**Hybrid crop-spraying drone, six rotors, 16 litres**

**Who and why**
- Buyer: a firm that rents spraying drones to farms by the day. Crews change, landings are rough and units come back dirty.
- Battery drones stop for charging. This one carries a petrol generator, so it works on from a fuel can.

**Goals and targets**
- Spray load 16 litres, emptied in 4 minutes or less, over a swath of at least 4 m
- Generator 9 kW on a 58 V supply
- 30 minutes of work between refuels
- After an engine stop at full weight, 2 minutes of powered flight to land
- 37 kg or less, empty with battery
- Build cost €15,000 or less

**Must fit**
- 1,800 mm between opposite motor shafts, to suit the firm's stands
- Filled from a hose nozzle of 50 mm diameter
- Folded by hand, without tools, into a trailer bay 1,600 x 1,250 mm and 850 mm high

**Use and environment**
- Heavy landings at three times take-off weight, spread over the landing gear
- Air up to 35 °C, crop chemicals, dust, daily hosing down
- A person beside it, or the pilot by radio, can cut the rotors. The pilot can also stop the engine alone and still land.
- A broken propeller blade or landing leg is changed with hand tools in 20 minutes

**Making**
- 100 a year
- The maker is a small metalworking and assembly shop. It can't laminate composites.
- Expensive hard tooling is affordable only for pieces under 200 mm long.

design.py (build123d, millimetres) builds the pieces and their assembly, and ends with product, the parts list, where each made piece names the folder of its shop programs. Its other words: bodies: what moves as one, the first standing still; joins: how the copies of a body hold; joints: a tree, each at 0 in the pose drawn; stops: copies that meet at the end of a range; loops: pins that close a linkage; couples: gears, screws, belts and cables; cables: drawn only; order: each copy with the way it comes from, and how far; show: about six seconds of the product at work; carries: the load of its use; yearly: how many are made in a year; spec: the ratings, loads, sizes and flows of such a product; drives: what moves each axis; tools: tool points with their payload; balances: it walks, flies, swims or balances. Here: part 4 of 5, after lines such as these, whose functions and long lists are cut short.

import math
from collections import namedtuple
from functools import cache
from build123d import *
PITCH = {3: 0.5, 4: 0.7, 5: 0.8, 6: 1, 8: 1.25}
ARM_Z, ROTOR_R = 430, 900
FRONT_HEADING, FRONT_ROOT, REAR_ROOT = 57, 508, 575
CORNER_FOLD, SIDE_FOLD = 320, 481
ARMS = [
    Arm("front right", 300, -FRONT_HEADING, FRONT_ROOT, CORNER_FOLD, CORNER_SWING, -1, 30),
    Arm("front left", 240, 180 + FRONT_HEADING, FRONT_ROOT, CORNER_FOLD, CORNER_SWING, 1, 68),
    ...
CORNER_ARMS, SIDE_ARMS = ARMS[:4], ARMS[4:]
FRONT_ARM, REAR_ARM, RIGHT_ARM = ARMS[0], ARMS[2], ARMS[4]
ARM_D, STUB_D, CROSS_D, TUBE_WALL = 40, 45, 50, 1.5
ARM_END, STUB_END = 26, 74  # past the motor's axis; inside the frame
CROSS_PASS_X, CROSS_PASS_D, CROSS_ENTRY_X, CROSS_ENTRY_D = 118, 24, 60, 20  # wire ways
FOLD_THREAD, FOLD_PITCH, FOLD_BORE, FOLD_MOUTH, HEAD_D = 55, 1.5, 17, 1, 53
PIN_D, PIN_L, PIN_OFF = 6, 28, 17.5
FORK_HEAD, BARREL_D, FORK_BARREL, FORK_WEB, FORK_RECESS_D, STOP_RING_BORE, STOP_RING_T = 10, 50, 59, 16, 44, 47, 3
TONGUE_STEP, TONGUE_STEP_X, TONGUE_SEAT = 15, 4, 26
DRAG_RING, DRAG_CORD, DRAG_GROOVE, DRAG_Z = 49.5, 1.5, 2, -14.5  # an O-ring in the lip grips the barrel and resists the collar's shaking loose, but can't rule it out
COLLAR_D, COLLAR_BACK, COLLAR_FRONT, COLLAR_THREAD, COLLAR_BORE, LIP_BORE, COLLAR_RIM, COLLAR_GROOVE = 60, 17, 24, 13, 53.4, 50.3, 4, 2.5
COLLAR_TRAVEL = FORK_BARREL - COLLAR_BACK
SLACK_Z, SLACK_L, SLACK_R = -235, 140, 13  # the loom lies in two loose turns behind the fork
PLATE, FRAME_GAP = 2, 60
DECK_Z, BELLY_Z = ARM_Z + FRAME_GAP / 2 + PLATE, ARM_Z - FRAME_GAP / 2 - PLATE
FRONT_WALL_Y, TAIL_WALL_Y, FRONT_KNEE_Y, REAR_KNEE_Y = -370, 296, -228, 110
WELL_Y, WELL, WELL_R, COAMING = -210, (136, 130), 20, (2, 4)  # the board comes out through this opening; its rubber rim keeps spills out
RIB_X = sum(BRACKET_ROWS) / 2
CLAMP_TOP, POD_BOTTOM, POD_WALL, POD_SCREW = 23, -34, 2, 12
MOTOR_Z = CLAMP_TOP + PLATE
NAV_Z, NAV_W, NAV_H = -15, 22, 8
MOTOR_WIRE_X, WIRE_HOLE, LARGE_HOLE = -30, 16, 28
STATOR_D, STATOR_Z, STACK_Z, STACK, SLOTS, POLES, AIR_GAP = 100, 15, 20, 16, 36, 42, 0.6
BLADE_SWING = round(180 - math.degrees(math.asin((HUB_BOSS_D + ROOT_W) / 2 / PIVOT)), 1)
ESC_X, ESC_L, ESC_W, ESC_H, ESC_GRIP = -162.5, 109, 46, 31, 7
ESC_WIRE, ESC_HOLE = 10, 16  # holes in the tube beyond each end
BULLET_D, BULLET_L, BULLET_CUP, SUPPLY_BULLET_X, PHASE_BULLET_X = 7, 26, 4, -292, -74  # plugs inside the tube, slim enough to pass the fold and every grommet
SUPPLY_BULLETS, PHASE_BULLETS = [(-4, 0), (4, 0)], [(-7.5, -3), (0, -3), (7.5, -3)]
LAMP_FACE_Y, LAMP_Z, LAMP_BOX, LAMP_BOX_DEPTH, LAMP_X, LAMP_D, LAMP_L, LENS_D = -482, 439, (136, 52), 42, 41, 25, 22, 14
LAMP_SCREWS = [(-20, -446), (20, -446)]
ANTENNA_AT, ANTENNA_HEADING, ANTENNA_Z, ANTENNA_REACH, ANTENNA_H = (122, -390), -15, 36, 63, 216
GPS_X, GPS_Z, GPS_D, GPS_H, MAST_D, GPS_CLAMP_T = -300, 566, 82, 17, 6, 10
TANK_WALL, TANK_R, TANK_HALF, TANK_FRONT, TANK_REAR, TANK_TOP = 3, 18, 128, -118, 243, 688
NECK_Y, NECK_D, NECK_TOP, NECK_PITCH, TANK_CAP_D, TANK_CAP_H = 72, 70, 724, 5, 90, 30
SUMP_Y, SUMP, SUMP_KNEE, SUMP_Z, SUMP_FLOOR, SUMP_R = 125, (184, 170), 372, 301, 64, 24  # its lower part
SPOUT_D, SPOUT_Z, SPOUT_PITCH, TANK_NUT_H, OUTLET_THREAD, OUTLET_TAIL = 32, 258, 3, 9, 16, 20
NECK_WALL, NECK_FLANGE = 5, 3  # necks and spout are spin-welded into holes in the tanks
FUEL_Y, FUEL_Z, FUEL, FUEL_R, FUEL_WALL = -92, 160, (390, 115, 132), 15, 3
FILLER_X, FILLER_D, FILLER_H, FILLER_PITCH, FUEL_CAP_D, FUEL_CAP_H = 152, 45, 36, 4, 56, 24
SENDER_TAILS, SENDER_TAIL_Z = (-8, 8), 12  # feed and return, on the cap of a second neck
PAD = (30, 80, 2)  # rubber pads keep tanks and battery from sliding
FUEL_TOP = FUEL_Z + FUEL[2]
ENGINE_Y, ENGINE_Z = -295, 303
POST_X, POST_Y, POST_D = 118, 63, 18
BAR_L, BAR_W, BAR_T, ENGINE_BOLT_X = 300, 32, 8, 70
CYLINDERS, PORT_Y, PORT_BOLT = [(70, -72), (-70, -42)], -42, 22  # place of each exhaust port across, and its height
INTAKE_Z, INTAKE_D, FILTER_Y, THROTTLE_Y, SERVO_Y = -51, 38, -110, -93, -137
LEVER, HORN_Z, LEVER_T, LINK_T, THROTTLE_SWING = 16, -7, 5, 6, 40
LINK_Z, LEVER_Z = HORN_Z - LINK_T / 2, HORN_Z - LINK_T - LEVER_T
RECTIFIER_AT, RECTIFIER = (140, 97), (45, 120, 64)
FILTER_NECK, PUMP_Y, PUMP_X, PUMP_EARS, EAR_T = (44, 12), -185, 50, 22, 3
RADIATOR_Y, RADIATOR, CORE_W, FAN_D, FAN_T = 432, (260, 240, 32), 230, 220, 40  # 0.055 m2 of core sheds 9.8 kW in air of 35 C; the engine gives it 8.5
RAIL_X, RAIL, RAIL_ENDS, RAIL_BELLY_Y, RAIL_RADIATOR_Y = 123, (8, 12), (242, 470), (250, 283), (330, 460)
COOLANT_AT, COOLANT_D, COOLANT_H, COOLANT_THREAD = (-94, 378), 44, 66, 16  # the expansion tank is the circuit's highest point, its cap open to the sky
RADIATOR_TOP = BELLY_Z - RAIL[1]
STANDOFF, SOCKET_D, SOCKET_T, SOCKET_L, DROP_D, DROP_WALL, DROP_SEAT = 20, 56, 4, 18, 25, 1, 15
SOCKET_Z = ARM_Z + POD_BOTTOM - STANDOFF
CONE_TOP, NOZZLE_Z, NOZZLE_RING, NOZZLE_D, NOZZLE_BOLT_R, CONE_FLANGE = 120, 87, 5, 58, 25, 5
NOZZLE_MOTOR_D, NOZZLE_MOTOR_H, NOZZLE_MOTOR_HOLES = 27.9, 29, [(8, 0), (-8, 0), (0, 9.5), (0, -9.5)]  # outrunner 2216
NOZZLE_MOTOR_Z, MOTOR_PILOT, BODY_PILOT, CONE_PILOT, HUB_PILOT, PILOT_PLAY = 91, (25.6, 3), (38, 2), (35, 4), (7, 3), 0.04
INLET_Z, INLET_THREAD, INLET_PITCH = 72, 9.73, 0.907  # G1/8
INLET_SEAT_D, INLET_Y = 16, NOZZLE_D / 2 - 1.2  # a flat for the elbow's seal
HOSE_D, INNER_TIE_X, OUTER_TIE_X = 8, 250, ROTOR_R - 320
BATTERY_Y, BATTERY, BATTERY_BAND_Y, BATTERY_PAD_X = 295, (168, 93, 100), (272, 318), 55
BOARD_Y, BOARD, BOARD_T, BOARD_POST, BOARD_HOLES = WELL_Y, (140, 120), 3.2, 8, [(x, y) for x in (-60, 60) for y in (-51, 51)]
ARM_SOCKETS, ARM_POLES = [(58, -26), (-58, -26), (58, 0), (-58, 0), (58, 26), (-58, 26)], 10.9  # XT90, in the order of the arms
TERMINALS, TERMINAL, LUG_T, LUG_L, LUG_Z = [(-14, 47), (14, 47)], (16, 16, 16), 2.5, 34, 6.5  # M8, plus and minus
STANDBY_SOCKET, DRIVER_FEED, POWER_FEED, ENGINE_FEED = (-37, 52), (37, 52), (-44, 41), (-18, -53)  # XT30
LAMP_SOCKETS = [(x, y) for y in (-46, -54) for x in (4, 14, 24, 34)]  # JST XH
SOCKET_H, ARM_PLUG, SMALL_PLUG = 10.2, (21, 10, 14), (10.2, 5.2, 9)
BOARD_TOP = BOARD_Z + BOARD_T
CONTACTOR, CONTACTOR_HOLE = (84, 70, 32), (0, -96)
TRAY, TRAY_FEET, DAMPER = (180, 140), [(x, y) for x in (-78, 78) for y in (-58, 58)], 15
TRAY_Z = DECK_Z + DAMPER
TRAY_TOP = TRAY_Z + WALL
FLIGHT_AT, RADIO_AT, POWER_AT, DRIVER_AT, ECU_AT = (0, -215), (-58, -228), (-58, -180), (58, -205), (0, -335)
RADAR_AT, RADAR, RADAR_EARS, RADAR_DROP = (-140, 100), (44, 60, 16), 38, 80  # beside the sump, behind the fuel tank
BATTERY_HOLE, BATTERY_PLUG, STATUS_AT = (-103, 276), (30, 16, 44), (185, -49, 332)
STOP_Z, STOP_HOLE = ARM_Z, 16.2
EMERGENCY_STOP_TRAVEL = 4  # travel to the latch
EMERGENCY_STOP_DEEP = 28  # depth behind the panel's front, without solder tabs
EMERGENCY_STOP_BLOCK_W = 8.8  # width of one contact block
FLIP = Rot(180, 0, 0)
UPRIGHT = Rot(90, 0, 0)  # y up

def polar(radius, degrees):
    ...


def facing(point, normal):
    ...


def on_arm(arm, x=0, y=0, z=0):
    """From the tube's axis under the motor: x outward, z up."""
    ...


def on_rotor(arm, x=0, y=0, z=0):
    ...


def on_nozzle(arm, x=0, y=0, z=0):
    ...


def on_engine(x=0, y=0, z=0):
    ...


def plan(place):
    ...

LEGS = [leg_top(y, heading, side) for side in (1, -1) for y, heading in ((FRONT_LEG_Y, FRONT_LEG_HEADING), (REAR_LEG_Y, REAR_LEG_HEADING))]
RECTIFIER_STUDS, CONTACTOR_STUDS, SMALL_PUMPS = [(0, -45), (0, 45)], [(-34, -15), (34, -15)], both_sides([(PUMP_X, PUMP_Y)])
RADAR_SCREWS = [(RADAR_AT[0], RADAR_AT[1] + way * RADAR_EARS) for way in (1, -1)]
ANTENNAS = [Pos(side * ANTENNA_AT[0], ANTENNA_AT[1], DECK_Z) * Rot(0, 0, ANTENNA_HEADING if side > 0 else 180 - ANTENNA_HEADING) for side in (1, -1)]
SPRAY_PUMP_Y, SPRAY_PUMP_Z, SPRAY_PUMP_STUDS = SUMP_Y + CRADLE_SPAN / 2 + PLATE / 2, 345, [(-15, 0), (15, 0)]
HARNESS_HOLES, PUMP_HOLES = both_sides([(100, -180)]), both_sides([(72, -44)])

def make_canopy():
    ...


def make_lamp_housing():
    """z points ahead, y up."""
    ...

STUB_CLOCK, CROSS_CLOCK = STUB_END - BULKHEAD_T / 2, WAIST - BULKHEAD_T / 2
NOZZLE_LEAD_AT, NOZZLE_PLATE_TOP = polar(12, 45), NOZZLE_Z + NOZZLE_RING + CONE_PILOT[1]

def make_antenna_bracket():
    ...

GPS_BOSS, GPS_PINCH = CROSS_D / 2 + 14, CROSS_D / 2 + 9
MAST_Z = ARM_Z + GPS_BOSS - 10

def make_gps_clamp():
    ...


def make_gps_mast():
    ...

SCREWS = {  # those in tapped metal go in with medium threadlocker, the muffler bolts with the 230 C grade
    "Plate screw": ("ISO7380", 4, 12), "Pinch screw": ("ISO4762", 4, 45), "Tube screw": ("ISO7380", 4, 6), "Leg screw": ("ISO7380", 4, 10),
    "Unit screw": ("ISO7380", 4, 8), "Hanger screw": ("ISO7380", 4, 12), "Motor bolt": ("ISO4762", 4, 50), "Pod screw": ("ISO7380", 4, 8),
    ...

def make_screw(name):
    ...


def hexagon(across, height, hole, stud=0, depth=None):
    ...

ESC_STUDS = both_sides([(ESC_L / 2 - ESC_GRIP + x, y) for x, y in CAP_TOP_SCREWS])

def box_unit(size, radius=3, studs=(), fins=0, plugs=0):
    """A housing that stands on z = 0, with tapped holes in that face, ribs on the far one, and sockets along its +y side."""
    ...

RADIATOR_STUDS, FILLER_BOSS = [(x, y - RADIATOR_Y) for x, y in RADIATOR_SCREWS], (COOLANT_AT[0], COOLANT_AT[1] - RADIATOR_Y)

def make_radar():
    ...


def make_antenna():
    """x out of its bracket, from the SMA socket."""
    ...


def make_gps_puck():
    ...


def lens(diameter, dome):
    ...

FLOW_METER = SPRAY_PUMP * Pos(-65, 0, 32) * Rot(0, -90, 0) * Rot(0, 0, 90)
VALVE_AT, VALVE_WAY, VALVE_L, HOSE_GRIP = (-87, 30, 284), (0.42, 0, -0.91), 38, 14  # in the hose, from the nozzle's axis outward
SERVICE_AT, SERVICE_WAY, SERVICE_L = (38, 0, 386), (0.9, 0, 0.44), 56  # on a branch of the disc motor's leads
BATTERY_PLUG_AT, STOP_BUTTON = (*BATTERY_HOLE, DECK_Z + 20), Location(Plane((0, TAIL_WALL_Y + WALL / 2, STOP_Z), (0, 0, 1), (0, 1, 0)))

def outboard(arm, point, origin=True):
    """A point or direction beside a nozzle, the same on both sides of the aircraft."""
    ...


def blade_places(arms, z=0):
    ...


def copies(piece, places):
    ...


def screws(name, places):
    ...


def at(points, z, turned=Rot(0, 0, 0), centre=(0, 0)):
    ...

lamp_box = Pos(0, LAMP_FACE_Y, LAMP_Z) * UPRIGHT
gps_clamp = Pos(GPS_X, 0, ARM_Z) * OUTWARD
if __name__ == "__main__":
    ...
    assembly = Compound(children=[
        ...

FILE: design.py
        Pos(*DRIVER_AT, TRAY_TOP) * box_unit((44, 76, 20), 3, fins=6, plugs=3),  # Spray driver-1
        Pos(*ECU_AT, DECK_Z) * box_unit((96, 62, 26), 4, plugs=4),  # Engine controller-1
        *copies(hexagon(7, RADAR_DROP, 4, 6, 8), at(RADAR_SCREWS, BELLY_Z, FLIP)),  # Radar pillar
        Pos(*RADAR_AT, BELLY_Z - RADAR_DROP) * FLIP * make_radar(),  # Terrain radar-1
        Pos(STATUS_AT) * Rot(0, 0, 25) * UPRIGHT * Pos(0, 0, -4) * box_unit((28, 28, 8), 3),  # Status lamp-1
        lamp_box * make_lamp_housing(),  # Lamp housing-1
        *copies(lens(LAMP_D, 2), [lamp_box * Pos(x, 0) for x in (LAMP_X, -LAMP_X)]),  # Head lamp
        lamp_box * lens(LENS_D, -2),  # Camera-1
        *screws("Lamp screw", at(LAMP_SCREWS, DECK_Z)),  # Lamp screw
        *copies(make_antenna_bracket(), [antenna * UPRIGHT for antenna in ANTENNAS]),  # Antenna bracket
        *copies(make_antenna(), [antenna * Pos(0, 0, ANTENNA_Z) for antenna in ANTENNAS]),  # Antenna
        *copies(hexagon(10, 3, 6), [antenna * facing((-PLATE, 0, ANTENNA_Z), (-1, 0, 0)) for antenna in ANTENNAS]),  # Antenna nut
        gps_clamp * make_gps_clamp(),  # GPS clamp-1
        gps_clamp * facing((7, -GPS_PINCH - 0.5, 0), (1, 0, 0)) * make_screw("Mast screw"),  # Mast screw-1
        Pos(GPS_X, 0, MAST_Z) * make_gps_mast(),  # GPS mast-1
        Pos(GPS_X, 0, GPS_Z) * make_gps_puck(),  # GPS puck-1
        Pos(0, 0, DECK_Z) * make_canopy(),  # Canopy-1
    ])


# ================================================================ pieces
AL, SHEET, STAINLESS = "aluminium 6061-T6", "aluminium 5052-H32", "stainless steel 304"
BLACK, CARBON, RED, BRIGHT, ORANGE = "#1b1b1d anodised", "#242426 anodised", "#b3202a anodised", "aluminium", "#f2571f plastic"
MADE = {
    (AL, CARBON): ["Belly plate", "Deck plate", "Front stub", "Rear stub", "Cross tube", "Corner arm tube", "Side arm tube", "Drop tube", "Motor plate", "Skid", "Leg",
                   "Avionics tray", "Servo plate", "Radiator rail"],
    ("aluminium 7075-T6", CARBON): ["GPS mast"],
    (AL, BLACK): ["Corner bulkhead", "Side bulkhead", "Foot", "Corner fork", "Side fork", "Collar", "Stop ring", "Tongue", "Motor clamp", "Motor base", "Motor bell",
                  "Drop socket", "Nozzle cone", "Spray disc", "GPS clamp", "Leg plate", "Leg rib"],
    (AL, RED): ["Leg bracket", "Controller strap", "Engine post", "Isolator cup", "Engine bar"],
    (AL, BRIGHT): ["Hub base", "Hub top", "Bearing spacer", "Nozzle plate"],
    (SHEET, CARBON): ["Front wall", "Tail wall", "Front side wall", "Rear side wall", "Fuel hanger", "Tank cradle", "Antenna bracket"],
    (STAINLESS, "stainless steel"): ["Muffler can", "Muffler end", "Small outlet", "Large outlet", "Header", "Port flange"],
    ("stainless steel 303", "stainless steel"): ["Motor shaft"],
    ("acetal (POM)", "black plastic"): ["Nozzle body"],
    ("ASA", ORANGE): ["Pod"],
    ("ASA", "#ff8a1e plastic"): ["Canopy"],
    ("ASA", "#c4262b plastic"): ["Outer cap", "Inner cap"],
    ("HDPE", "white plastic"): ["Spray tank", "Fuel tank"],
    ("PA12", "black plastic"): ["Lamp housing"],
    ("FR4", "green"): ["Distribution board"],
}


def thread(male, size, start, end, pitch=None):
    return {"male": male, "d": size, "pitch": pitch or PITCH[size], "from": list(start), "to": list(end)}


def tapped_face(studs, depth=8):
    return [thread(False, 4, (x, y, 0), (x, y, depth)) for x, y in studs]


def bought(name, material, finish, grams, threads=None, **more):
    return {"bought": name, "material": material, "finish": finish, "grams": grams, **({"threads": threads} if threads else {}), **more}


def pillar(size, height, stud, depth, grams):
    return bought(f"male-female hexagon standoff M{size} x {height} + {stud}, aluminium", "aluminium", BLACK, grams,
                  [thread(True, size, (0, 0, 0), (0, 0, -stud)), thread(False, size, (0, 0, height), (0, 0, height - depth))])


MOTOR_SET = "frameless outrunner motor 100 x 16, 36 slots, 42 poles, 100 KV, 60 V, 46 A rated, 80 A peak"
GENERATOR = "petrol engine with starter motor-generator, 180 cc water-cooled injected two-stroke twin, 9 kW 58 V"
SERVO = "throttle servo 40 x 20, bright aluminium case, metal gears, 6 V, 1 N m, for 105 C"
DISC_MOTOR = "disc motor 28 x 29, outer rotor, 920 KV, 18 V 8 A, M6 shaft with pilot"
STOP = "emergency stop button 16 mm, 30 mm head, twist release, 2 NC"
PIECES = {name: {"folder": name.lower().replace(" ", "_"), "material": material, "finish": finish} for (material, finish), names in MADE.items() for name in names}
PIECES.update({name: {"bought": f"{kind} {'M' * (kind != 'TAPPING')}{size}x{length}", "finish": "stainless steel"} for name, (kind, size, length) in SCREWS.items()})
PIECES.update({
    "Lock nut": {"bought": "ISO10511 M4", "finish": "stainless steel"},
    "Blade nut": {"bought": "ISO7040 M6", "finish": "stainless steel"},
    "Servo nut": {"bought": "ISO10511 M3", "finish": "stainless steel"},
    "Clinch nut": {"bought": "CLINCH M3"},
    "Damper nut": {"bought": "CLINCH M4"},
    "Belly nut": {"bought": "CLINCH M4"},
    "Set screw": {"bought": "ISO4026 M4x16", "finish": "stainless steel"},
    "Collar O-ring": {"bought": f"ORING {DRAG_RING}x{DRAG_CORD}", "material": "rubber NBR"},
    "Antenna nut": {"bought": "ISO4035 M6x0.75", "finish": "brass"},
    "Fold pin": {"bought": f"ISO2338 {PIN_D}x{PIN_L}", "finish": "stainless steel"},
    "Bearing outer ring": {"bought": "BEARING 6901"},
    "Bearing inner ring": {"bought": "BEARING 6901"},
    "Fold bush": bought("wrapped composite bush 6 x 8 x 6", "mild steel strip with sintered bronze and PTFE lining", "tin-plated steel", 1),
    "Friction washer": bought("friction washer 7.7 x 15 x 2, polyurethane 95 Shore A", "rubber, polyurethane", "black rubber", 0.3),
    "Blade bush": bought("wrapped composite bush 8 x 10 x 10", "mild steel strip with sintered bronze and PTFE lining", "tin-plated steel", 2),
    "Blade bolt": bought("shoulder screw 8 x 20, M6, ISO 7379, 12.9", "alloy steel 12.9", "zinc steel", 15.1, [thread(True, 6, (0, 0, -2.6), (0, 0, -11))]),
    "Nut washer": bought("large washer ISO7093 M6, 18 x 1.6", "stainless steel", "stainless steel", 2.8),
    "Wave washer": bought("wave washer 23.6 x 19 x 0.3 for a 24 mm bearing, 60 N at 1.2 high, 2 free", "spring steel", "steel", 0.4, flexible=True),
    "Engine pillar": pillar(6, FRAME_GAP, 12, 16, 14),
    "Hanger pillar": pillar(4, FRAME_GAP, 10, 10, 7),
    "Radar pillar": pillar(4, RADAR_DROP, 6, 8, 9),
    "Shim": bought("shim ring 12 x 15.5 x 0.5", "stainless steel", "steel", 0.3),
    "Shaft washer": bought("large washer ISO7093 M5, 15 x 1", "stainless steel", "stainless steel", 1.2),
    "Blade washer": bought("ptfe thrust washer 8.4 x 24 x 1.6", "ptfe", "white plastic", 1.5),
    "Stator": bought(MOTOR_SET, "copper on silicon steel", "copper", 415),
    "Magnet ring": bought(MOTOR_SET, "steel with neodymium magnets", "black paint", 250),
    "Speed controller": bought("brushless speed controller HV 80 A, 6 to 14 cells, finned case", "aluminium", BLACK, 150,
                               [thread(False, 3, (x, y, ESC_H), (x, y, ESC_H - 7)) for x, y in ESC_STUDS]),
    "Anticlockwise blade": bought("carbon folding propeller blade 34 x 11, anticlockwise", "carbon fibre on foam", "#4a4a4e plastic", 75),
    "Clockwise blade": bought("carbon folding propeller blade 34 x 11, clockwise", "carbon fibre on foam", "#4a4a4e plastic", 75),
    "Navigation lamp": bought("LED navigation lamp 12 V 0.5 W, potted", "PC", "#e8e2cf plastic", 2),
    "Nozzle standoff": bought("round standoff M4 x 20 + 8, male-female", "aluminium", RED, 3, [thread(True, 4, (0, 0, 0), (0, 0, -8)), thread(False, 4, (0, 0, STANDOFF), (0, 0, STANDOFF - 9))]),
    "Nozzle motor": bought(DISC_MOTOR, "aluminium, copper and steel", "black anodised", 38, [thread(False, 3, (x, y, 0), (x, y, 3.5)) for x, y in NOZZLE_MOTOR_HOLES]),
    "Nozzle motor bell": bought(DISC_MOTOR, "aluminium and steel", "grey anodised", 30, [thread(True, 6, (0, 0, NOZZLE_MOTOR_H + HUB_PILOT[1]), (0, 0, NOZZLE_MOTOR_H + 14))]),
    "Nozzle seal": bought("rotary shaft seal 10 x 22 x 7, type A, FKM", "rubber FKM", "black rubber", 4.6),
    "Inlet elbow": bought("push-in elbow G1/8, 8 mm tube, swivelling, 10 bar", "PBT", "black plastic", 14, [thread(True, INLET_THREAD, (0, 0, 0), (0, 0, -6), INLET_PITCH)]),
    "Anti-drip valve": bought("in-line anti-drip check valve, push-in 8 mm, 0.5 bar", "PP", "#23233a plastic", 12),
    "Service plug": bought("sealed in-line plug M8, 3 poles, with cap", "PA6", "black plastic", 9),
    "Engine": bought(GENERATOR, "aluminium and steel", "#2b2b2c paint", 6700,
                     [thread(False, 6, (x, y, 0), (x, y, -9)) for x in (ENGINE_BOLT_X, -ENGINE_BOLT_X) for y in (POST_Y, -POST_Y)]
                     + [thread(False, 6, (x, PORT_Y, z + up), (x, PORT_Y + 15, z + up)) for x, z in CYLINDERS for up in (PORT_BOLT, -PORT_BOLT)]),
    "Generator rotor": bought(GENERATOR, "steel with neodymium magnets", "black paint", 1500),
    "Throttle lever": bought(GENERATOR, "steel", "zinc steel", 14, [thread(False, 3, (LEVER, 0, LEVER_Z), (LEVER, 0, LEVER_Z + LEVER_T))]),
    "Air filter": bought("air filter 56 x 92, blackened stainless mesh, push-on silicone neck 38, 200 C", "silicone rubber and wire mesh", "#262624 plastic", 65),
    "Filter clip": bought("worm-drive hose clip 32 to 50, band 9", "stainless steel", "stainless steel", 16),
    "Exhaust gasket": bought("exhaust gasket, graphite on steel, 1 mm, two bolts at 44", "graphite on steel", "dark grey paint", 3),
    "Throttle servo": bought(SERVO, "aluminium", "aluminium", 70),
    "Servo horn": bought(SERVO, "aluminium", "aluminium", 3, [thread(False, 3, (LEVER, 0, HORN_Z), (LEVER, 0, HORN_Z + LEVER_T))]),
    "Throttle link": bought("link rod M3 with two rod ends, bore 4, centres 44", "steel", "stainless steel", 5),
    "Link screw": bought("shoulder screw 4 x 6, M3, 12.9", "alloy steel 12.9", "blackened steel", 1.7, [thread(True, 3, (0, 0, 0), (0, 0, -7))]),
    "Isolator": bought("anti-vibration bush 26 x 6 with steel sleeve, neck 16, bore 6", "rubber NBR", "black rubber", 7),
    "Radiator": bought("coolant radiator, core 230 x 240 x 32, with shrouded and guarded fan 220, 48 V 250 W", "aluminium", "black paint", 1270,
                       tapped_face(RADIATOR_STUDS, -10) + [thread(False, COOLANT_THREAD, (*FILLER_BOSS, 0), (*FILLER_BOSS, -12), 1.5)]),
    "Coolant tank": bought("coolant expansion tank 0.1 l with pressure cap, sealed stud M16 x 1.5", "PA6", "black plastic", 45, [thread(True, COOLANT_THREAD, (0, 0, 0), (0, 0, -10), 1.5)]),
    "Rectifier": bought("rectifier and starter unit, three phases, 58 V 180 A, with start input and fused 48 V outlets", "aluminium", BLACK, 700, tapped_face(RECTIFIER_STUDS)),
    "Main contactor": bought("solid-state contactor 100 V 300 A, 600 A for 10 s, with precharge, two enable inputs and a standby outlet fused 10 A", "aluminium", BLACK, 220,
                             tapped_face(CONTACTOR_STUDS)),
    "Stop button": bought(STOP, "PA6", "black plastic", 5, [thread(True, 16, (0, 0, -9.5), (0, 0, -0.5), 1)]),
    "Stop head": bought(STOP, "PA6", "red plastic", 6),
    "Stop nut": bought(STOP, "PA6", "grey plastic", 1.5, [thread(False, 16, (0, 0, -5.9), (0, 0, -2), 1)]),
    "Stop contacts": bought(STOP, "PA6", "grey plastic", 5),
    "Coolant pump": bought("coolant pump 48 V 25 W, 14 l/min", "PPS", "black plastic", 120),
    "Fuel pump": bought("fuel injection pump 12 V 12 W with filter and 3 bar return regulator", "aluminium", "black anodised", 130),
    "Fuel sender": bought("top-draw tank fitting, neck 45 x 4, with seal, strainer, level probe, feed and return tails", "acetal", "black plastic", 50,
                          [thread(False, FILLER_D, (0, 0, 0), (0, 0, 4 - FUEL_CAP_H), FILLER_PITCH)]),
    "Fuel cap": bought("vented fuel cap, neck 45 x 4, with seal", "HDPE", "#e8412f plastic", 22, [thread(False, FILLER_D, (0, 0, 0), (0, 0, 4 - FUEL_CAP_H), FILLER_PITCH)]),
    "Tank cap": bought("vented tank cap, neck 70 x 5, with seal", "HDPE", "white plastic", 55, [thread(False, NECK_D, (0, 0, 0), (0, 0, 4 - TANK_CAP_H), NECK_PITCH)]),
    "Tank nut": bought("back nut 32 x 3 with serrated face", "PP", "black plastic", 9, [thread(False, SPOUT_D, (0, 0, 0), (0, 0, TANK_NUT_H), SPOUT_PITCH)]),
    "Outlet cap": bought("tank outlet cap 32 x 3 with strainer, seal and 12 mm hose tail", "PP", "black plastic", 22, [thread(False, SPOUT_D, (0, 0, 0), (0, 0, OUTLET_THREAD), SPOUT_PITCH)]),
    "Large grommet": bought("open grommet for a 28 mm hole in 2 mm", "rubber EPDM", "black rubber", 1.3),
    "Small grommet": bought("open grommet for a 16 mm hole in 2 mm", "rubber EPDM", "black rubber", 0.6),
    "Socket grommet": bought("closed grommet for a 16 mm hole in 4 mm, its skin pierced", "rubber EPDM", "black rubber", 0.9),
    "Arm grommet": bought("open grommet for a 16 mm hole in 1.5 mm", "rubber EPDM", "black rubber", 0.6),
    "Entry grommet": bought("open grommet for a 20 mm hole in 1.5 mm", "rubber EPDM", "black rubber", 0.8),
    "Pass grommet": bought("open grommet for a 24 mm hole in 1.5 mm", "rubber EPDM", "black rubber", 1),
    "Grip pad": bought("self-adhesive rubber pad 30 x 80 x 2", "rubber NBR", "black rubber", 6),
    "Inner hose tie": bought("cable tie 3.6 x 300, nylon, 180 N", "pa66", "black plastic", 1.1, flexible=True),
    "Outer hose tie": bought("cable tie 3.6 x 200, nylon, 180 N", "pa66", "black plastic", 0.9, flexible=True),
    "Pod plug": bought("blind rubber plug for an 8 mm hole in 2 mm", "rubber EPDM", "black rubber", 0.9),
    "Sump trim": bought("rubber edge trim for 2 mm plate, lip 8 x 2, 700 long", "rubber EPDM", "black rubber", 28),
    "Well trim": bought("rubber edge trim for 2 mm plate, bead 4 x 4, 500 long", "rubber EPDM", "black rubber", 15),
    "Canopy seal": bought("closed-cell foam strip 10 x 14, self-adhesive, 220 long", "foam", "white plastic", 4),
    "Tank washer": bought("rubber washer 32.5 x 48 x 3", "rubber EPDM", "black rubber", 3.5),
    "Fuel strap": bought("hook-and-loop strap 20 x 550", "fabric", "black fabric", 14, flexible=True),
    "Battery strap": bought("hook-and-loop strap 20 x 600", "fabric", "black fabric", 15, flexible=True),
    "Spray pump": bought("brushless diaphragm pump 58 V 60 W, 5.5 l/min, 6 bar", "PP and aluminium", "black plastic", 390, tapped_face(SPRAY_PUMP_STUDS)),
    "Flow meter": bought("turbine flow meter 5 V with push-in tee, 8 mm", "acetal", "black plastic", 40),
    "Board standoff": bought("brass board pillar M3, 8 high, with 6 mm stud", "brass", "brass", 1.8, [thread(True, 3, (0, 0, 0), (0, 0, -6)), thread(False, 3, (0, 0, 8), (0, 0, 2))]),
    "Battery": bought("hard-case lithium battery 14 cells 51.8 V 10.5 Ah, 30 C, with protection, thermistor and 300 A fuse", "lithium cells in an ABS case", "#30343a plastic", 3100),
    "Arm plug": bought("cable plug XT90, 90 A", "PA6", "yellow plastic", 8),
    "Bullet plug": bought("sleeved bullet plug pair 5.5 mm, 100 A", "gold-plated brass", "black rubber", 3),
    "Board terminal": bought("solder-in power terminal M8, 36 pins, 350 A", "brass", "tin", 28, [thread(False, 8, (0, 0, TERMINAL[2]), (0, 0, TERMINAL[2] - 12))]),
    "Cable lug": bought("tubular cable lug 35 mm2, M8", "copper", "tin", 10),
    "Small plug": bought("cable plug XT30, 30 A", "PA6", "yellow plastic", 1.2),
    "Battery plug": bought("anti-spark battery plug pair, 10 mm pins, 300 A", "PA6", "black plastic", 60),
    "Tray damper": bought("waisted silicone instrument mount 15 x 15 M4, 1.6 N/mm, stud 10 mm and tapped hole", "silicone", "black rubber", 5, [thread(True, 4, (0, 0, 0), (0, 0, -10)), thread(False, 4, (0, 0, DAMPER), (0, 0, DAMPER - 4))]),
    "Flight controller": bought("flight controller for sprayers, two IMUs and barometer, 5 V 5 W", "aluminium", "grey anodised", 90),
    "Radio": bought("radio and video link 2.4 GHz with stop channel for two senders, 5 V 3 W", "aluminium", BLACK, 45),
    "Power module": bought("power module 58 V to 5 V 5 A", "aluminium", BLACK, 25),
    "Spray driver": bought("pump and nozzle driver 58 V, one pump 3 A, two disc motors 18 V 8 A", "aluminium", RED, 80),
    "Engine controller": bought("engine controller with ignition, start output and kill input, 12 V 15 W", "aluminium", BLACK, 190),
    "Terrain radar": bought("terrain radar 24 GHz, 5 V 1.5 W", "ABS", "black plastic", 55),
    "Status lamp": bought("status LED module 5 V 0.5 W on its lead", "ABS", "black plastic", 9),
    "Head lamp": bought("LED head lamp 25 mm, 12 V 3 W", "aluminium", "chrome", 16),
    "Camera": bought("pilot's camera 14 mm, 5 V 1 W", "aluminium", "black plastic", 7),
    "Antenna": bought("whip antenna 2.4 GHz with elbow and SMA bulkhead socket", "ABS", "black plastic", 24, [thread(True, 6, (0, 0, 0), (-8, 0, 0), 0.75)]),
    "GPS puck": bought("satellite receiver with compass, 5 V 0.5 W", "ABS", "white plastic", 45),
})
PIECES["Tongue"]["threads"] = [thread(True, FOLD_THREAD, (0, 0, TONGUE_STEP), (0, 0, COLLAR_FRONT), FOLD_PITCH)]
PIECES["Collar"]["threads"] = [thread(False, FOLD_THREAD, (0, 0, COLLAR_FRONT - COLLAR_THREAD), (0, 0, COLLAR_FRONT), FOLD_PITCH)]
for name, size, pitch, height in (("Tank neck", NECK_D, NECK_PITCH, NECK_TOP - TANK_TOP), ("Tank spout", SPOUT_D, SPOUT_PITCH, SUMP_Z - SPOUT_Z), ("Fuel neck", FILLER_D, FILLER_PITCH, FILLER_H)):
    PIECES[name] = bought(f"spin-weld tank neck {size} x {pitch}", "HDPE", "white plastic", round(size * height / 60), [thread(True, size, (0, 0, height), (0, 0, NECK_FLANGE), pitch)])


# ================================================================ bodies and joints
def named(piece, *numbers):
    return [f"{piece}-{n}" for n in numbers]


def run(piece, first, last):
    return named(piece, *range(first, last + 1))


def own(arm, piece, count=1, arms=ARMS):
    """The copies of a piece that belong to an arm."""
    return run(piece, arms.index(arm) * count + 1, (arms.index(arm) + 1) * count)


def one(arm, piece, arms=ARMS):
    return own(arm, piece, 1, arms)[0]


def of_kind(arm, piece):
    return one(arm, f"Corner {piece}", CORNER_ARMS) if arm in CORNER_ARMS else one(arm, f"Side {piece}", SIDE_ARMS)


def inner_tube(arm):
    return ["Front stub-1", "Front stub-2", "Rear stub-1", "Rear stub-2", "Cross tube-1", "Cross tube-1"][ARMS.index(arm)]


def blades(arm):
    return own(arm, "Anticlockwise blade" if arm.spin > 0 else "Clockwise blade", 2, [a for a in ARMS if a.spin == arm.spin])


def bullets(arm):
    """Those of the supply, then those of the phases."""
    first = 2 * len(ARMS) + 3 * ARMS.index(arm)
    return own(arm, "Bullet plug", 2) + run("Bullet plug", first + 1, first + 3)


def nozzle(arm, piece, count=1):
    return own(arm, piece, count, SIDE_ARMS)


def point(place):
    return [round(v, 3) for v in place.position]


def heading(degrees):
    return [round(v, 6) for v in (*polar(1, degrees), 0)]


ARM_PIECES = {"Tongue": 1, "Friction washer": 2, "Fold bush": 2, "Arm grommet": 2, "Speed controller": 1, "Outer cap": 1, "Inner cap": 1, "Controller strap": 2, "Strap screw": 4, "Motor clamp": 2,
              "Motor plate": 1, "Small grommet": 1, "Motor bolt": 4, "Pod": 1, "Navigation lamp": 1, "Pod screw": 4, "Motor base": 1, "Stator": 1, "Bearing outer ring": 2,
              "Wave washer": 1, "Cap screw": 4, "Set screw": 1, "Pod plug": 1, "Pod tail screw": 2}
NOZZLE_PIECES = {"Nozzle standoff": 4, "Drop socket": 1, "Socket grommet": 1, "Drop tube": 1, "Nozzle cone": 1, "Nozzle plate": 1, "Nozzle body": 1, "Nozzle motor": 1, "Nozzle seal": 1,
                 "Nozzle motor screw": 4, "Nozzle screw": 3, "Inlet elbow": 1, "Anti-drip valve": 1, "Service plug": 1, "Outer hose tie": 1}
ROTOR_PIECES = {"Bearing inner ring": 2, "Magnet ring": 1, "Motor bell": 1, "Motor shaft": 1, "Shim": 1, "Shaft washer": 1, "Shaft screw": 1, "Hub base": 1, "Hub top": 1,
                "Bearing spacer": 1, "Hub screw": 4, "Blade bolt": 2, "Blade nut": 2, "Nut washer": 2, "Blade washer": 4}
Z, UNLOCKED = [0, 0, 1], -360 * COLLAR_TRAVEL / FOLD_PITCH
PARKED = {f"{arm.name} rotor": (arm.heading + (110 if arm in CORNER_ARMS else 90) - arm.prop) % 360 for arm in ARMS}  # hubs across their arms
BODIES, JOINTS, STOPS, COUPLES, JOINS, DRIVES = {"frame": ["Belly plate-1"]}, [], [], [], [], []

for arm in ARMS:
    n, tongue, fork_copy, collar_copy, tube_copy = arm.name, one(arm, "Tongue"), of_kind(arm, "fork"), one(arm, "Collar"), of_kind(arm, "arm tube")
    BODIES[f"{n} collar"] = [collar_copy, one(arm, "Collar O-ring")]
    BODIES[f"{n} arm"] = [tube_copy] + own(arm, "Tube screw", 4)[2:] + bullets(arm) + [c for piece, count in ARM_PIECES.items() for c in own(arm, piece, count)]
    BODIES[f"{n} rotor"] = [c for piece, count in ROTOR_PIECES.items() for c in own(arm, piece, count)]
    JOINTS += [
        {"name": f"{n} collar", "type": "turn-slide", "on": "frame", "moves": f"{n} collar", "at": point(on_arm(arm, -arm.fold)), "axis": heading(arm.heading),
         "range": {"turn": [UNLOCKED, 0], "slide": [-COLLAR_TRAVEL, 0]}, "holds_by": [one(arm, "Collar O-ring"), fork_copy]},
        {"name": f"{n} fold", "type": "hinge", "on": "frame", "moves": f"{n} arm", "at": point(on_arm(arm, -arm.fold, PIN_OFF)), "axis": Z, "range": [0, arm.swing],
         "after": {**PARKED, f"{n} blade 1": 90, f"{n} blade 2": -90, f"{n} collar.turn": UNLOCKED}, "holds_by": [own(arm, "Friction washer", 2)[0], fork_copy]},
        {"name": f"{n} rotor", "type": "hinge", "on": f"{n} arm", "moves": f"{n} rotor", "at": point(on_rotor(arm, z=STACK_Z)), "axis": Z},
    ]
    COUPLES.append({"follows": f"{n} collar.slide", "drive": f"{n} collar.turn", "ratio": FOLD_PITCH / 360, "between": [tongue, collar_copy]})
    STOPS += [{"joint": f"{n} collar.slide", "at": 0, "between": [collar_copy, fork_copy]}, {"joint": f"{n} collar.slide", "at": -COLLAR_TRAVEL, "between": [collar_copy, one(arm, "Stop ring")]},
              {"joint": f"{n} fold", "at": 0, "between": [tongue, fork_copy]}, {"joint": f"{n} fold", "at": arm.swing, "between": [tongue, fork_copy]}]
    for k, (blade_copy, place) in enumerate(zip(blades(arm), blade_places([arm]))):
        BODIES[f"{n} blade {k + 1}"] = [blade_copy, own(arm, "Blade bush", 2)[k]]
        JOINS.append([own(arm, "Blade bush", 2)[k], blade_copy, "press"])
        JOINTS.append({"name": f"{n} blade {k + 1}", "type": "hinge", "on": f"{n} rotor", "moves": f"{n} blade {k + 1}", "at": point(place), "axis": Z,
                       "range": [-BLADE_SWING, BLADE_SWING], "holds_by": [own(arm, "Blade washer", 4)[2 * k + 1], blade_copy]})
        STOPS += [{"joint": f"{n} blade {k + 1}", "at": way * BLADE_SWING, "between": [blade_copy, one(arm, "Hub base")]} for way in (1, -1)]
    DRIVES.append({"joint": f"{n} rotor", "by": [one(arm, "Stator"), one(arm, "Magnet ring")], "rated": 4.4, "peak": 7.6, "speed": 30000})
    bulkheads = own(arm, "Corner bulkhead", 2, CORNER_ARMS) if arm in CORNER_ARMS else [of_kind(arm, "bulkhead")]
    JOINS += [[c, inner_tube(arm), "clamp"] for c in bulkheads]
    JOINS += [[c, tube_copy, "clamp"] for piece in ("Motor clamp", "Controller strap") for c in own(arm, piece, 2)]
    JOINS += [[fork_copy, inner_tube(arm), "glue"], [one(arm, "Stop ring"), fork_copy, "glue"], [tongue, tube_copy, "glue"], [one(arm, "Fold pin"), fork_copy, "press"], [one(arm, "Navigation lamp"), one(arm, "Pod"), "glue"],
              [one(arm, "Stator"), one(arm, "Motor base"), "glue"], [one(arm, "Magnet ring"), one(arm, "Motor bell"), "glue"], [one(arm, "Motor shaft"), one(arm, "Motor bell"), "press"]]
    JOINS += [[c, host, "press"] for piece, host in (("Fold bush", tongue), ("Bearing inner ring", one(arm, "Motor shaft"))) for c in own(arm, piece, 2)]
    JOINS += [[own(arm, "Bearing outer ring", 2)[0], one(arm, "Motor base"), "press"]]

for arm in SIDE_ARMS:
    n = arm.name
    BODIES[f"{n} arm"] += [c for piece, count in NOZZLE_PIECES.items() for c in nozzle(arm, piece, count)]
    BODIES[f"{n} disc"] = nozzle(arm, "Nozzle motor bell") + nozzle(arm, "Spray disc")
    JOINTS.append({"name": f"{n} disc", "type": "hinge", "on": f"{n} arm", "moves": f"{n} disc", "at": point(on_nozzle(arm, z=NOZZLE_Z - 10)), "axis": Z})
    DRIVES.append({"joint": f"{n} disc", "by": nozzle(arm, "Nozzle motor") + nozzle(arm, "Nozzle motor bell"), "rated": 0.08, "peak": 0.2, "speed": 72000})
    JOINS += [nozzle(arm, a) + nozzle(arm, b) + [how] for a, b, how in (("Drop tube", "Drop socket", "glue"), ("Drop tube", "Nozzle cone", "glue"), ("Nozzle seal", "Nozzle body", "press"))]
    JOINS += [nozzle(arm, "Inner hose tie") + ["Cross tube-1", "tie"], nozzle(arm, "Outer hose tie") + [of_kind(arm, "arm tube"), "tie"]]

BODIES.update({"crank": ["Generator rotor-1"], "servo horn": ["Servo horn-1", "Link screw-1"], "link": ["Throttle link-1"], "throttle": ["Throttle lever-1", "Link screw-2"],
               "stop": ["Stop head-1"]})

JOINTS += [
    {"name": "crank", "type": "hinge", "on": "frame", "moves": "crank", "at": point(on_engine(z=30)), "axis": Z},
    {"name": "servo", "type": "hinge", "on": "frame", "moves": "servo horn", "at": point(on_engine(0, SERVO_Y, 4)), "axis": Z, "range": [-THROTTLE_SWING, THROTTLE_SWING]},
    {"name": "link", "type": "hinge", "on": "servo horn", "moves": "link", "at": point(on_engine(LEVER, SERVO_Y, LINK_Z)), "axis": Z},
    {"name": "throttle", "type": "hinge", "on": "frame", "moves": "throttle", "at": point(on_engine(0, THROTTLE_Y, LEVER_Z - 15)), "axis": Z},
    {"name": "stop", "type": "slide", "on": "frame", "moves": "stop", "at": point(STOP_BUTTON), "axis": [0, -1, 0], "range": [0, EMERGENCY_STOP_TRAVEL], "holds_by": ["Stop button-1", "Stop head-1"]},
]
DRIVES += [{"joint": "crank", "by": ["Engine-1", "Generator rotor-1"], "rated": 13.5, "peak": 15, "speed": 45000},
           {"joint": "servo", "by": ["Throttle servo-1", "Servo horn-1"], "rated": 0.33, "peak": 1, "speed": 350}]
for k in (0, 1):  # the mufflers are TIG welded
    can, header = f"Muffler can-{k + 1}", f"Header-{k + 1}"
    JOINS += [[c, can, "weld"] for c in run("Muffler end", 2 * k + 1, 2 * k + 2) + run("Small outlet", 2 * k + 1, 2 * k + 2) + [f"Large outlet-{k + 1}", header]]
    JOINS += [[header, f"Port flange-{k + 1}", "weld"], [f"Head lamp-{k + 1}", "Lamp housing-1", "glue"]]
    JOINS += [[f"Fuel strap-{k + 1}", "Fuel tank-1", "tie"], [f"Battery strap-{k + 1}", "Battery-1", "tie"]]  # hook-and-loop straps, also round hanger and deck
    JOINS += [[f"Grip pad-{k + 1}", "Fuel hanger-1", "glue"], [f"Grip pad-{k + 3}", "Deck plate-1", "glue"], [f"Grip pad-{k + 5}", "Deck plate-1", "glue"]]
    JOINS += [[f"Fuel neck-{k + 1}", "Fuel tank-1", "weld"], [f"Board terminal-{k + 1}", "Distribution board-1", "solder"]]
JOINS += [[c, "Belly plate-1", "press"] for c in run("Clinch nut", 1, 4) + run("Belly nut", 1, 6)] + [[c, "Deck plate-1", "press"] for c in run("Clinch nut", 5, 12) + run("Damper nut", 1, 4)]
AVIONICS = ["Flight controller-1", "Radio-1", "Power module-1", "Spray driver-1"]
JOINS += [[c, "Avionics tray-1", "glue"] for c in AVIONICS]
JOINS += [["Engine controller-1", "Deck plate-1", "glue"], ["Canopy seal-1", "Canopy-1", "glue"], ["Camera-1", "Lamp housing-1", "glue"], ["GPS mast-1", "GPS clamp-1", "glue"],
          ["GPS mast-1", "GPS puck-1", "glue"], ["GPS clamp-1", "Cross tube-1", "clamp"], ["Air filter-1", "Engine-1", "press"],
          ["Tank neck-1", "Spray tank-1", "weld"], ["Tank spout-1", "Spray tank-1", "weld"], ["Filter clip-1", "Air filter-1", "clamp"],
          ["Flow meter-1", "Spray pump-1", "press"]]  # the meter's stem is held by the collet and O-ring of a push-in port


# ================================================================ cables and hoses
# Supply rails
#   source, 58 V: generator, three phases of 16 mm2, to the rectifier, 155 A on 25 mm2; battery, 14 cells, through its 300 A fuse and the anti-spark plug, on 35 mm2;
#   drive bus, 58 V, 300 A, 600 A for 10 s: from the contactor, 35 mm2 bolted to the board's M8 terminals
#   standby, 58 V, 10 A: from the contactor's input side, so that a stop leaves controls and lamps alive, and backed from the drive bus through a diode;
#     the board's two converters (36 to 160 V in), the power module
#   48 V, 6 A: the rectifier's outlets; radiator fan 250 W, coolant pump 25 W
#   12 V, 3.3 A: the first converter; only the engine controller, and from it ignition, injector, fuel pump and throttle servo
#   12 V, 1.7 A: the second converter; head lamps and navigation lamps, each on its own socket
#   5 V, 5 A: power module; flight controller, radio, camera, satellite receiver, radar, flow meter, status lamp
# Loads
#   six rotor motors, 46 A rated, 80 A peak: each its own 100 A fuse, XT90 plug, 10 AWG pair and signal lead through the fold, 80 A controller, three 12 AWG phases
#   spray pump 3 A and two disc motors 8 A: spray driver, on the drive bus; a sheathed cable to the pump, three phases to each disc motor
#   ignition, injector, crank sensor, throttle servo, fuel pump, fuel level probe, the rectifier's start input: engine controller, commanded by the flight controller
# Stopping: the stop button's first contact and the radio's stop channel each open the contactor, which cuts rotors, pump and discs; the button's second contact
#   kills the engine. The radio's separate engine kill leaves the rotors on the battery for a landing
# Signal, lamp and small pump leads have two to eight cores in one sheath; their small plugs, the braided sleeve on each arm's loom, the ties along the belly,
#   and the ear clips on hose tails are left out
RED_WIRE, BLACK_WIRE, GREY_WIRE, HOSE, FUEL_HOSE = "red rubber", "black rubber", "grey rubber", "#e9e6dc plastic", "#d9c45a plastic"
MAIN_WIRE, RECTIFIER_WIRE, GENERATOR_WIRE, ARM_WIRE, PHASE_WIRE, COOLANT_HOSE = 11.5, 10, 8.5, 5.5, 4.5, 11


def cable(diameter, finish, points):
    """Points are (x, y, z) on the frame, or (body, (x, y, z)); the cable runs through each toward the next."""
    points = [p if isinstance(p[0], str) else ("frame", p) for p in points]
    spots = [Vector(*p) for body, p in points]
    runs = [(b - a).normalized() for a, b in zip(spots, spots[1:])]
    ways = [runs[0]] + [(a + b).normalized() for a, b in zip(runs, runs[1:])] + [runs[-1]]
    return {"d": diameter, "finish": finish, "through": [[body, [round(v, 1) for v in p], [round(v, 3) for v in way]] for (body, _), p, way in zip(points, spots, ways)]}


def beside(route, across, up=0):
    """A route moved to its left and up, for one wire of a loom."""
    spots = [Vector(*p) for p in route]
    moved = []
    for k, p in enumerate(spots):
        way = spots[min(k + 1, len(spots) - 1)] - spots[max(k - 1, 0)]
        left = Vector(-way.Y, way.X) if way.X or way.Y else Vector(1, 0)
        moved.append(tuple(p + left.normalized() * across + Vector(0, 0, up)))
    return moved


def in_arm(arm, *points):
    return [(f"{arm.name} arm", point(on_arm(arm, *p))) for p in points]


def on_board(x, y, z):
    return x, BOARD_Y + y, BOARD_TOP + z


def mirror_x(side, points):
    return [(side * x, y, z) for x, y, z in points]


def to_fold(arm, across, up):
    """From the well to just past the fold. Two loose turns behind the fork hold 42 of slack, of which a folded arm takes 35."""
    if arm in SIDE_ARMS:
        route = [(91, -168, 445), (88, -146, 435), (74, -122, ARM_Z), (CROSS_ENTRY_X, -70, ARM_Z), (CROSS_ENTRY_X, -26, ARM_Z), (CROSS_ENTRY_X + 8, -7, ARM_Z + 2), (CROSS_ENTRY_X + 28, 0, ARM_Z + 9),
                 (CROSS_PASS_X, 0, ARM_Z + 15), (CROSS_CLOCK, 0, ARM_Z + 4)]
    elif arm.root == REAR_ROOT:
        route = [(99, -192, 445), (101, -160, 438), (94, -122, 433), (104, -88, ARM_Z), (CROSS_PASS_X, -50, ARM_Z), (CROSS_PASS_X, -24, ARM_Z), (CROSS_PASS_X, 28, ARM_Z), (106, 140, ARM_Z + 6)]
        route += [(*plan(LEGS[1] * Pos(x, 0)), ARM_Z + 4) for x in (RIB_X - 18, RIB_X - 2, RIB_X + 12)]  # between the ribs
    else:
        route = [(96, -243, 444), point(on_arm(FRONT_ARM, -FRONT_ROOT - STUB_END - 24, 0, 2))]
    route = beside(mirror_x(math.copysign(1, point(on_arm(arm))[0]), route), across, up)
    for k in range(13):
        y, z = polar(SLACK_R * math.sin(math.pi * k / 12), 60 * k)
        route.append(point(on_arm(arm, SLACK_Z + SLACK_L * k / 12 - arm.fold, across + y, up + z)))
    route += [point(on_arm(arm, x - arm.fold, across, up)) for x in (-FORK_BARREL, -FORK_WEB)]
    return route + in_arm(arm, (TONGUE_STEP + 3 - arm.fold, across, up))


def feed(diameter, route):
    """A supply lead and its return, side by side."""
    return [cable(diameter, finish, beside(route, way * diameter / 2)) for finish, way in ((RED_WIRE, -1), (BLACK_WIRE, 1))]


def from_tray(start, x):
    """From a socket on the tray down through its rear slot."""
    slot = WELL_Y + 48
    return [start, ((start[0] + x) / 2, slot - 6, TRAY_TOP + 9), (x, slot, TRAY_Z), (x * 1.2, slot, DECK_Z - 8)]


def flight_socket(x):
    return x, FLIGHT_AT[1] + 34, TRAY_TOP + 9


def from_lamp_socket(k, side):
    return [on_board(*LAMP_SOCKETS[k], z) for z in (8, 24)] + [(side * 40, -250, 448)]


CABLES, DRIVER_SOCKET = [], (DRIVER_AT[0] - 10, DRIVER_AT[1] + 39, TRAY_TOP + 10)
for k, (arm, (x, y)) in enumerate(zip(ARMS, ARM_SOCKETS)):
    side, inner, outer, plug_top = math.copysign(1, x), ESC_X - ESC_L / 2, ESC_X + ESC_L / 2, SOCKET_H + ARM_PLUG[2]
    into_controller = lambda across, ahead=0: in_arm(arm, (inner - ESC_WIRE - 14 + ahead, across, 4), (inner - ESC_WIRE + ahead, across, 19), (inner, across, 36 - ahead))
    for finish, way, (across, up) in zip((RED_WIRE, BLACK_WIRE), (-1, 1), SUPPLY_BULLETS):
        rise = [on_board(x + side * out, y + way * ARM_POLES / 2, plug_top + z) for out, z in ((0, -4), (0, 0), (5, 12), (17, 17))]
        CABLES += [cable(ARM_WIRE, finish, rise + to_fold(arm, 0, way * 2.8) + in_arm(arm, (SUPPLY_BULLET_X + BULLET_CUP, across, up))),
                   cable(ARM_WIRE, finish, in_arm(arm, (SUPPLY_BULLET_X + BULLET_L - BULLET_CUP, across, up)) + into_controller(way * 2.8))]
    slot_x = side * (5 + 3 * (k // 2))
    CABLES.append(cable(2.5, GREY_WIRE, from_tray(flight_socket(slot_x), slot_x) + to_fold(arm, 5, 0) + in_arm(arm, (SUPPLY_BULLET_X + 6, 3, 7)) + into_controller(0, -5)))
    for (across, up), way in zip(PHASE_BULLETS, (-4.4, 0, 4.4)):
        CABLES += [cable(PHASE_WIRE, BLACK_WIRE, in_arm(arm, (outer, way, 36), (outer + ESC_WIRE, way, 19), (outer + ESC_WIRE + 8, 1.2 * way, 4), (PHASE_BULLET_X + BULLET_CUP, across, up))),
                   cable(PHASE_WIRE, BLACK_WIRE, in_arm(arm, (PHASE_BULLET_X + BULLET_L - BULLET_CUP, across, up), (MOTOR_WIRE_X - 5, way, 3), (MOTOR_WIRE_X, way, 18), (MOTOR_WIRE_X, way, MOTOR_Z + 3),
                                                        (MOTOR_WIRE_X - 9, way, MOTOR_Z + STACK_Z - 4)))]
    CABLES.append(cable(2.5, BLACK_WIRE, from_lamp_socket(k, side) + to_fold(arm, -5, 0) + in_arm(arm, (SUPPLY_BULLET_X + 6, -6, -8), (-200, -6, -11), (ARM_END - 8, -6, -12), (38, 0, NAV_Z))))

for arm in SIDE_ARMS:
    side, body = (1 if arm is RIGHT_ARM else -1), f"{arm.name} arm"
    at_nozzle = lambda *points: [(body, outboard(arm, tuple(p))) for p in points]
    for phase, in_loom in ((-2, (-4.6, -4.2)), (0, (4.6, -4.2)), (2, (4.6, 4.2))):
        CABLES.append(cable(2, BLACK_WIRE, from_tray(DRIVER_SOCKET, 24 + side * 3 + phase) + to_fold(arm, *in_loom)
                            + in_arm(arm, (-380, phase, -10), (-200, phase, -12), (-45, phase, -12), (-12, phase, -9), (0, phase, -18), (0, phase, POD_BOTTOM))
                            + at_nozzle((0, phase, SOCKET_Z), (0, phase, CONE_TOP + 20), (0, phase, CONE_TOP - 8))
                            + [(body, point(on_nozzle(arm, *NOZZLE_LEAD_AT, z) * Pos(0.7 * phase, -0.7 * phase))) for z in (NOZZLE_PLATE_TOP, NOZZLE_MOTOR_Z)]))
    CABLES.append(cable(4, BLACK_WIRE, at_nozzle((2, 0, SOCKET_Z + 10), (22, 0, SOCKET_Z + 4), SERVICE_AT, Vector(SERVICE_AT) + Vector(SERVICE_WAY) * 12)))
    in_valve = lambda depth: tuple(Vector(VALVE_AT) + Vector(VALVE_WAY).normalized() * depth)
    tee = point(FLOW_METER * Pos(0, 20 * side, 44))
    start = [tee, (-102, 293, 345), (-80, 301, 345), (60, 299, 345), (98, 272, 341), (110, 220, 335)] if side > 0 else [tee, (-111, 215, 342)]
    tied, fold_x = (CROSS_D + HOSE_D) / 2, ROTOR_R - SIDE_FOLD
    along = [(110, 175, 331), (110, 100, 329), (112, 40, 328), (135, 14, 330), (172, 16, 358), (196, 28, 402), (222, 30, 424), (INNER_TIE_X, tied, ARM_Z), (300, 35, ARM_Z)]
    along += [(fold_x - 70, 37, ARM_Z)] if side > 0 else [(fold_x - 70, 24, ARM_Z - 37), (fold_x, -PIN_OFF, ARM_Z - 38)]  # inside the right fold, under the left one's pin
    outer = [(60 - SIDE_FOLD, 36, ARM_Z) if side > 0 else (60 - SIDE_FOLD, 16, ARM_Z - 33), (-355, 27, ARM_Z - 2), (OUTER_TIE_X - ROTOR_R, (ARM_D + HOSE_D) / 2, ARM_Z), (-270, 30, ARM_Z - 4),
             (-150, 29, ARM_Z - 6), (-105, 30, ARM_Z - 35), (-100, 30, 320), VALVE_AT, in_valve(HOSE_GRIP)]
    CABLES.append(cable(HOSE_D, HOSE, start + mirror_x(side, along) + at_nozzle(*outer)))
    elbow = (0, INLET_Y + 15, INLET_Z + 23.5)
    CABLES.append(cable(HOSE_D, HOSE, at_nozzle(in_valve(VALVE_L - HOSE_GRIP), in_valve(VALVE_L), (-54, 32, 215), (-8, 42, 145), (0, elbow[1], 115), elbow)))

CONTACTOR_REAR, RECTIFIER_FRONT, UNDER_BELLY = FUEL_Y + CONTACTOR[1] / 2, RECTIFIER_AT[1] - RECTIFIER[1] / 2, BELLY_Z - 12
for finish, way, (terminal_x, terminal_y) in zip((RED_WIRE, BLACK_WIRE), (-1, 1), TERMINALS):
    (x, y, z), top, arch = BATTERY_PLUG_AT, DECK_Z + PAD[2] + BATTERY[2], 41 - 6 * way
    lug = on_board(terminal_x, terminal_y + LUG_L, TERMINAL[2] + LUG_Z)
    CABLES += [
        cable(MAIN_WIRE, finish, [(x + 41 + polar(arch, angle)[0], BATTERY_Y + (y - BATTERY_Y) * angle / 180, top + polar(arch, angle)[1]) for angle in range(0, 181, 30)]
              + [(x + 6 * way, y, z + BATTERY_PLUG[2])]),
        cable(MAIN_WIRE, finish, [(6 * way, CONTACTOR_HOLE[1], BELLY_Z + PLATE), (7 * way, CONTACTOR_HOLE[1] - 3, 413), (10 * way, CONTACTOR_HOLE[1] - 16, 428), lug]),
    ]
CABLES += feed(MAIN_WIRE, [BATTERY_PLUG_AT, (*BATTERY_HOLE, ARM_Z), (*BATTERY_HOLE, 408), (-104, 266, 383), (-105, 241, 373), (-106, 150, 373), (-106, 70, 379), (-95, 28, UNDER_BELLY),
                           (-62, 2, UNDER_BELLY), (-30, -24, UNDER_BELLY), (-20, CONTACTOR_REAR, UNDER_BELLY)])
CABLES += feed(RECTIFIER_WIRE, [(x, y, UNDER_BELLY) for x, y in ((130, RECTIFIER_FRONT), (120, 11), (94, -2), (56, -8), (29, -27), (20, CONTACTOR_REAR))])
GENERATOR_ROUTE = [(0, -243, 274), (0, -211, 281), (0, -184, 312), (0, -152, 345), (0, -85, 351), (14, -42, 351), (50, -15, 351), (96, -6, 351), (123, 10, 351), (132, RECTIFIER_FRONT, 351)]
CABLES += [cable(GENERATOR_WIRE, BLACK_WIRE, beside(GENERATOR_ROUTE, way * GENERATOR_WIRE)) for way in (-1, 0, 1)]

ECU_REAR, ECU_FRONT, ECU_Z, OVER_RIM = ECU_AT[1] + 30, ECU_AT[1] - 31, DECK_Z + 13, DECK_Z + 9.5


def into_well(x):
    """From the engine controller under the tray, and over the well's rim."""
    return [(x, ECU_REAR, ECU_Z), (x, -281, OVER_RIM), (x + math.copysign(8, x), -263, DECK_Z + 4)]


def from_ecu(x, side, z=0):
    """On through a harness hole."""
    return into_well(x) + mirror_x(side, [(62, -258, 448), (88, -228 + z, 428), (100, -186 + z, 410), (100, -180 + z, 388)])


def through_belly(side, k):
    """Down through a small hole, as one of five leads."""
    x, y = (a + b for a, b in zip(PUMP_HOLES[0], polar(3.8, 72 * k)))
    return mirror_x(side, [(x + 6, y - 70, 418), (x + 2, y - 16, 416), (x, y, BELLY_Z + 3), (x, y, BELLY_Z - 8)])


def to_pump(side):
    """Aft under the heavy cables and the sump's shoulder."""
    return through_belly(side, 1) + mirror_x(side, [(74, -38, 352), (80, -10, 330), (86, 60, 330), (86, 170, 332)])


def to_contactor(side, z):
    return mirror_x(side, [(68, -58, z), (56, -72, z), (CONTACTOR[0] / 2, -76, z)])


def from_button(z):
    """Round the sump, and through the cross tube."""
    return [(0, TAIL_WALL_Y - EMERGENCY_STOP_DEEP, STOP_Z + math.copysign(EMERGENCY_STOP_BLOCK_W / 2, z)), (-3, 256, STOP_Z + 2 * z), (-18, 245, 426 + z), (-66, 228, 420 + z), (-89, 208, 420 + z), (-95.8, 190, 420 + z), (-99, 165, 420 + z), (-110, 110, 420),
            (-CROSS_PASS_X + z, 28, 422.5), (-CROSS_PASS_X + z, -28, 422.5)]


def from_socket(socket):
    return [on_board(*socket, z) for z in (SOCKET_H + SMALL_PLUG[2], 30)]


SENDER = [(x - FILLER_X, FUEL_Y - FUEL_CAP_D / 2, FUEL_TOP + FILLER_H + SENDER_TAIL_Z) for x in SENDER_TAILS]
CABLES += [
    cable(7, BLACK_WIRE, from_ecu(-12, -1, -7) + [(-84, -204, 330), (-68, -206, 280), (-42, -226, 255), (-26, -250, 250)]),
    cable(4, BLACK_WIRE, from_ecu(-24, -1, 7) + [(-142, -192, 335), (-164, -225, 305), (-160, -260, 276), (-146, -284, 261)]),
    cable(4, BLACK_WIRE, from_ecu(24, 1, -5) + [(140, -196, 330), (156, -255, 255), (146, -284, 231)]),
    cable(3, BLACK_WIRE, from_ecu(-32, -1) + [(-92, PUMP_Y, 374), (-78, PUMP_Y, 372)]),
    cable(3, GREY_WIRE, from_ecu(-18, -1, 4) + [(-120, -160, 382), (-146, -125, 372), (-FILLER_X, FUEL_Y, SENDER[0][2] + 7)]),
    cable(3, GREY_WIRE, from_ecu(32, 1, 5) + [(112, -160, 382), (130, -125, 388), (142, -50, 390), (150, 0, 390), (150, RECTIFIER_FRONT, UNDER_BELLY)]),
    cable(4, BLACK_WIRE, [(20, ECU_FRONT, ECU_Z), (20, -385, ECU_Z - 2), (20, -408, 455), (24, -428, 395), (20, ENGINE_Y + SERVO_Y, ENGINE_Z + 39)]),
    *feed(2.5, from_socket(ENGINE_FEED) + into_well(-4)[::-1]),
    *feed(2, [(152, RECTIFIER_FRONT, 372), (150, 0, 376), (136, -50, 380), (124, -135, 376), (98, -176, 371), (78, PUMP_Y, 372)]),
    *feed(2.5, [(128, RECTIFIER_AT[1] + RECTIFIER[1] / 2, 350), (126, 200, 351), (122, 290, 346), (102, 330, 336), (80, RADIATOR_Y - 80, 334)]),
    cable(3, RED_WIRE, from_button(1.6) + [(-112, -52, 420), (-92, -66, 418)] + through_belly(-1, 4)[1:] + to_contactor(-1, 384)),
    cable(3, RED_WIRE, from_button(-1.6) + [(-96, -88, 417), (-84, -150, 420), (-80, -240, 422), (-56, -256, 446)] + into_well(-40)[::-1]),
    cable(2.5, GREY_WIRE, from_tray((RADIO_AT[0] + 16, RADIO_AT[1] + 25, TRAY_TOP + 12), -30) + [(10, -140, 452)] + through_belly(1, 3) + to_contactor(1, 380)),
    *[cable(2.5, finish, from_socket(STANDBY_SOCKET) + [(-48, -140, 440)] + through_belly(-1, k) + to_contactor(-1, z)) for finish, k, z in ((RED_WIRE, 2, 372), (BLACK_WIRE, 3, 378))],
    cable(2.5, GREY_WIRE, [(12, FLIGHT_AT[1] - 36, TRAY_TOP + 9), (12, -282, TRAY_TOP + 7), (12, ECU_REAR, ECU_Z)]),
    *feed(2.5, from_socket(POWER_FEED) + [(-30, -163, 464), (-28, -162, TRAY_TOP + 2), (POWER_AT[0] + 18, POWER_AT[1] + 8, TRAY_TOP + 7)]),
    *feed(2.5, from_socket(DRIVER_FEED) + [(30, -161, 464), (30, -160, TRAY_TOP + 3), (48, -156, TRAY_TOP + 11), (DRIVER_AT[0], *DRIVER_SOCKET[1:])]),
    *feed(1.6, [(POWER_AT[0] + 18, POWER_AT[1] - 6, TRAY_TOP + 7), (-27, -190, TRAY_TOP + 8)]),
    cable(2.5, GREY_WIRE, [(RADIO_AT[0] + 20, RADIO_AT[1], TRAY_TOP + 7), (-27, RADIO_AT[1], TRAY_TOP + 8)]),
    cable(2.5, GREY_WIRE, [(DRIVER_AT[0] - 22, DRIVER_AT[1], TRAY_TOP + 7), (27, DRIVER_AT[1], TRAY_TOP + 8)]),
    cable(4, BLACK_WIRE, from_tray(DRIVER_SOCKET, 20) + to_pump(1) + [(80, 235, 342), (55, SPRAY_PUMP_Y + 32, SPRAY_PUMP_Z)]),
    cable(2.5, GREY_WIRE, from_tray(flight_socket(-18), -18) + to_pump(-1) + [(-84, 222, 342), point(FLOW_METER * Pos(0, -16, 17))]),
    cable(2.5, GREY_WIRE, from_tray(flight_socket(-15), -15) + through_belly(-1, 0) + [(-84, -34, 345), (-110, -8, 314), (-148, 40, 309), (RADAR_AT[0] - 12, RADAR_AT[1] - RADAR[1] / 2, 309)]),
    cable(3.5, BLACK_WIRE, [flight_socket(21), (30, -150, TRAY_TOP + 14), (105, -140, 484), (135, -112, 470), (137, -78, 469), (166, -60, 470), (187, -51, 432), (*STATUS_AT[:2], STATUS_AT[2] + 14), STATUS_AT]),
    cable(3.5, "white rubber", [(GPS_X - 34, -22, GPS_Z + 8), (GPS_X - 46, -28, GPS_Z - 8), (GPS_X - 5, -24, 490), (-230, -20, 462), (-170, -55, 469), (-137, -78, 470), (-135, -112, 470),
                                (-105, -140, 484), (-30, -150, TRAY_TOP + 14), flight_socket(-21)]),
    cable(2.5, BLACK_WIRE, [(0, LAMP_FACE_Y + LAMP_L, LAMP_Z), (-4, -436, LAMP_Z), (-25, -405, 464), (-58, -372, 480), (-60, -295, 487), (RADIO_AT[0], RADIO_AT[1] - 25, TRAY_TOP + 8)]),
]
for k, (side, antenna) in enumerate(zip((1, -1), ANTENNAS)):
    CABLES += [
        cable(3, BLACK_WIRE, from_lamp_socket(7 - k, side)[:2] + mirror_x(side, [(44, -262, 460), (50, -277, OVER_RIM), (56, -305, 470), (58, -368, 469), (47, -402, 461),
                                                                                 (LAMP_X, -432, LAMP_Z + 2), (LAMP_X, LAMP_FACE_Y + LAMP_L, LAMP_Z)])),
        cable(2.5, BLACK_WIRE, [point(antenna * Pos(x, 0, ANTENNA_Z)) for x in (-8, -26)] + [(side * 60 - 15, -335, 502), (RADIO_AT[0] + 10 * side + 4, -280, 492),
                                                                                               (RADIO_AT[0] + 10 * side, RADIO_AT[1] - 25, TRAY_TOP + 8)]),
    ]

SPOUT_END, PUMP_PORT_Z, RADIATOR_PORT = SPOUT_Z - OUTLET_TAIL, BELLY_Z - 43, (RAIL_X, RADIATOR_Y - RADIATOR[1] / 2, RADIATOR_TOP - 18)
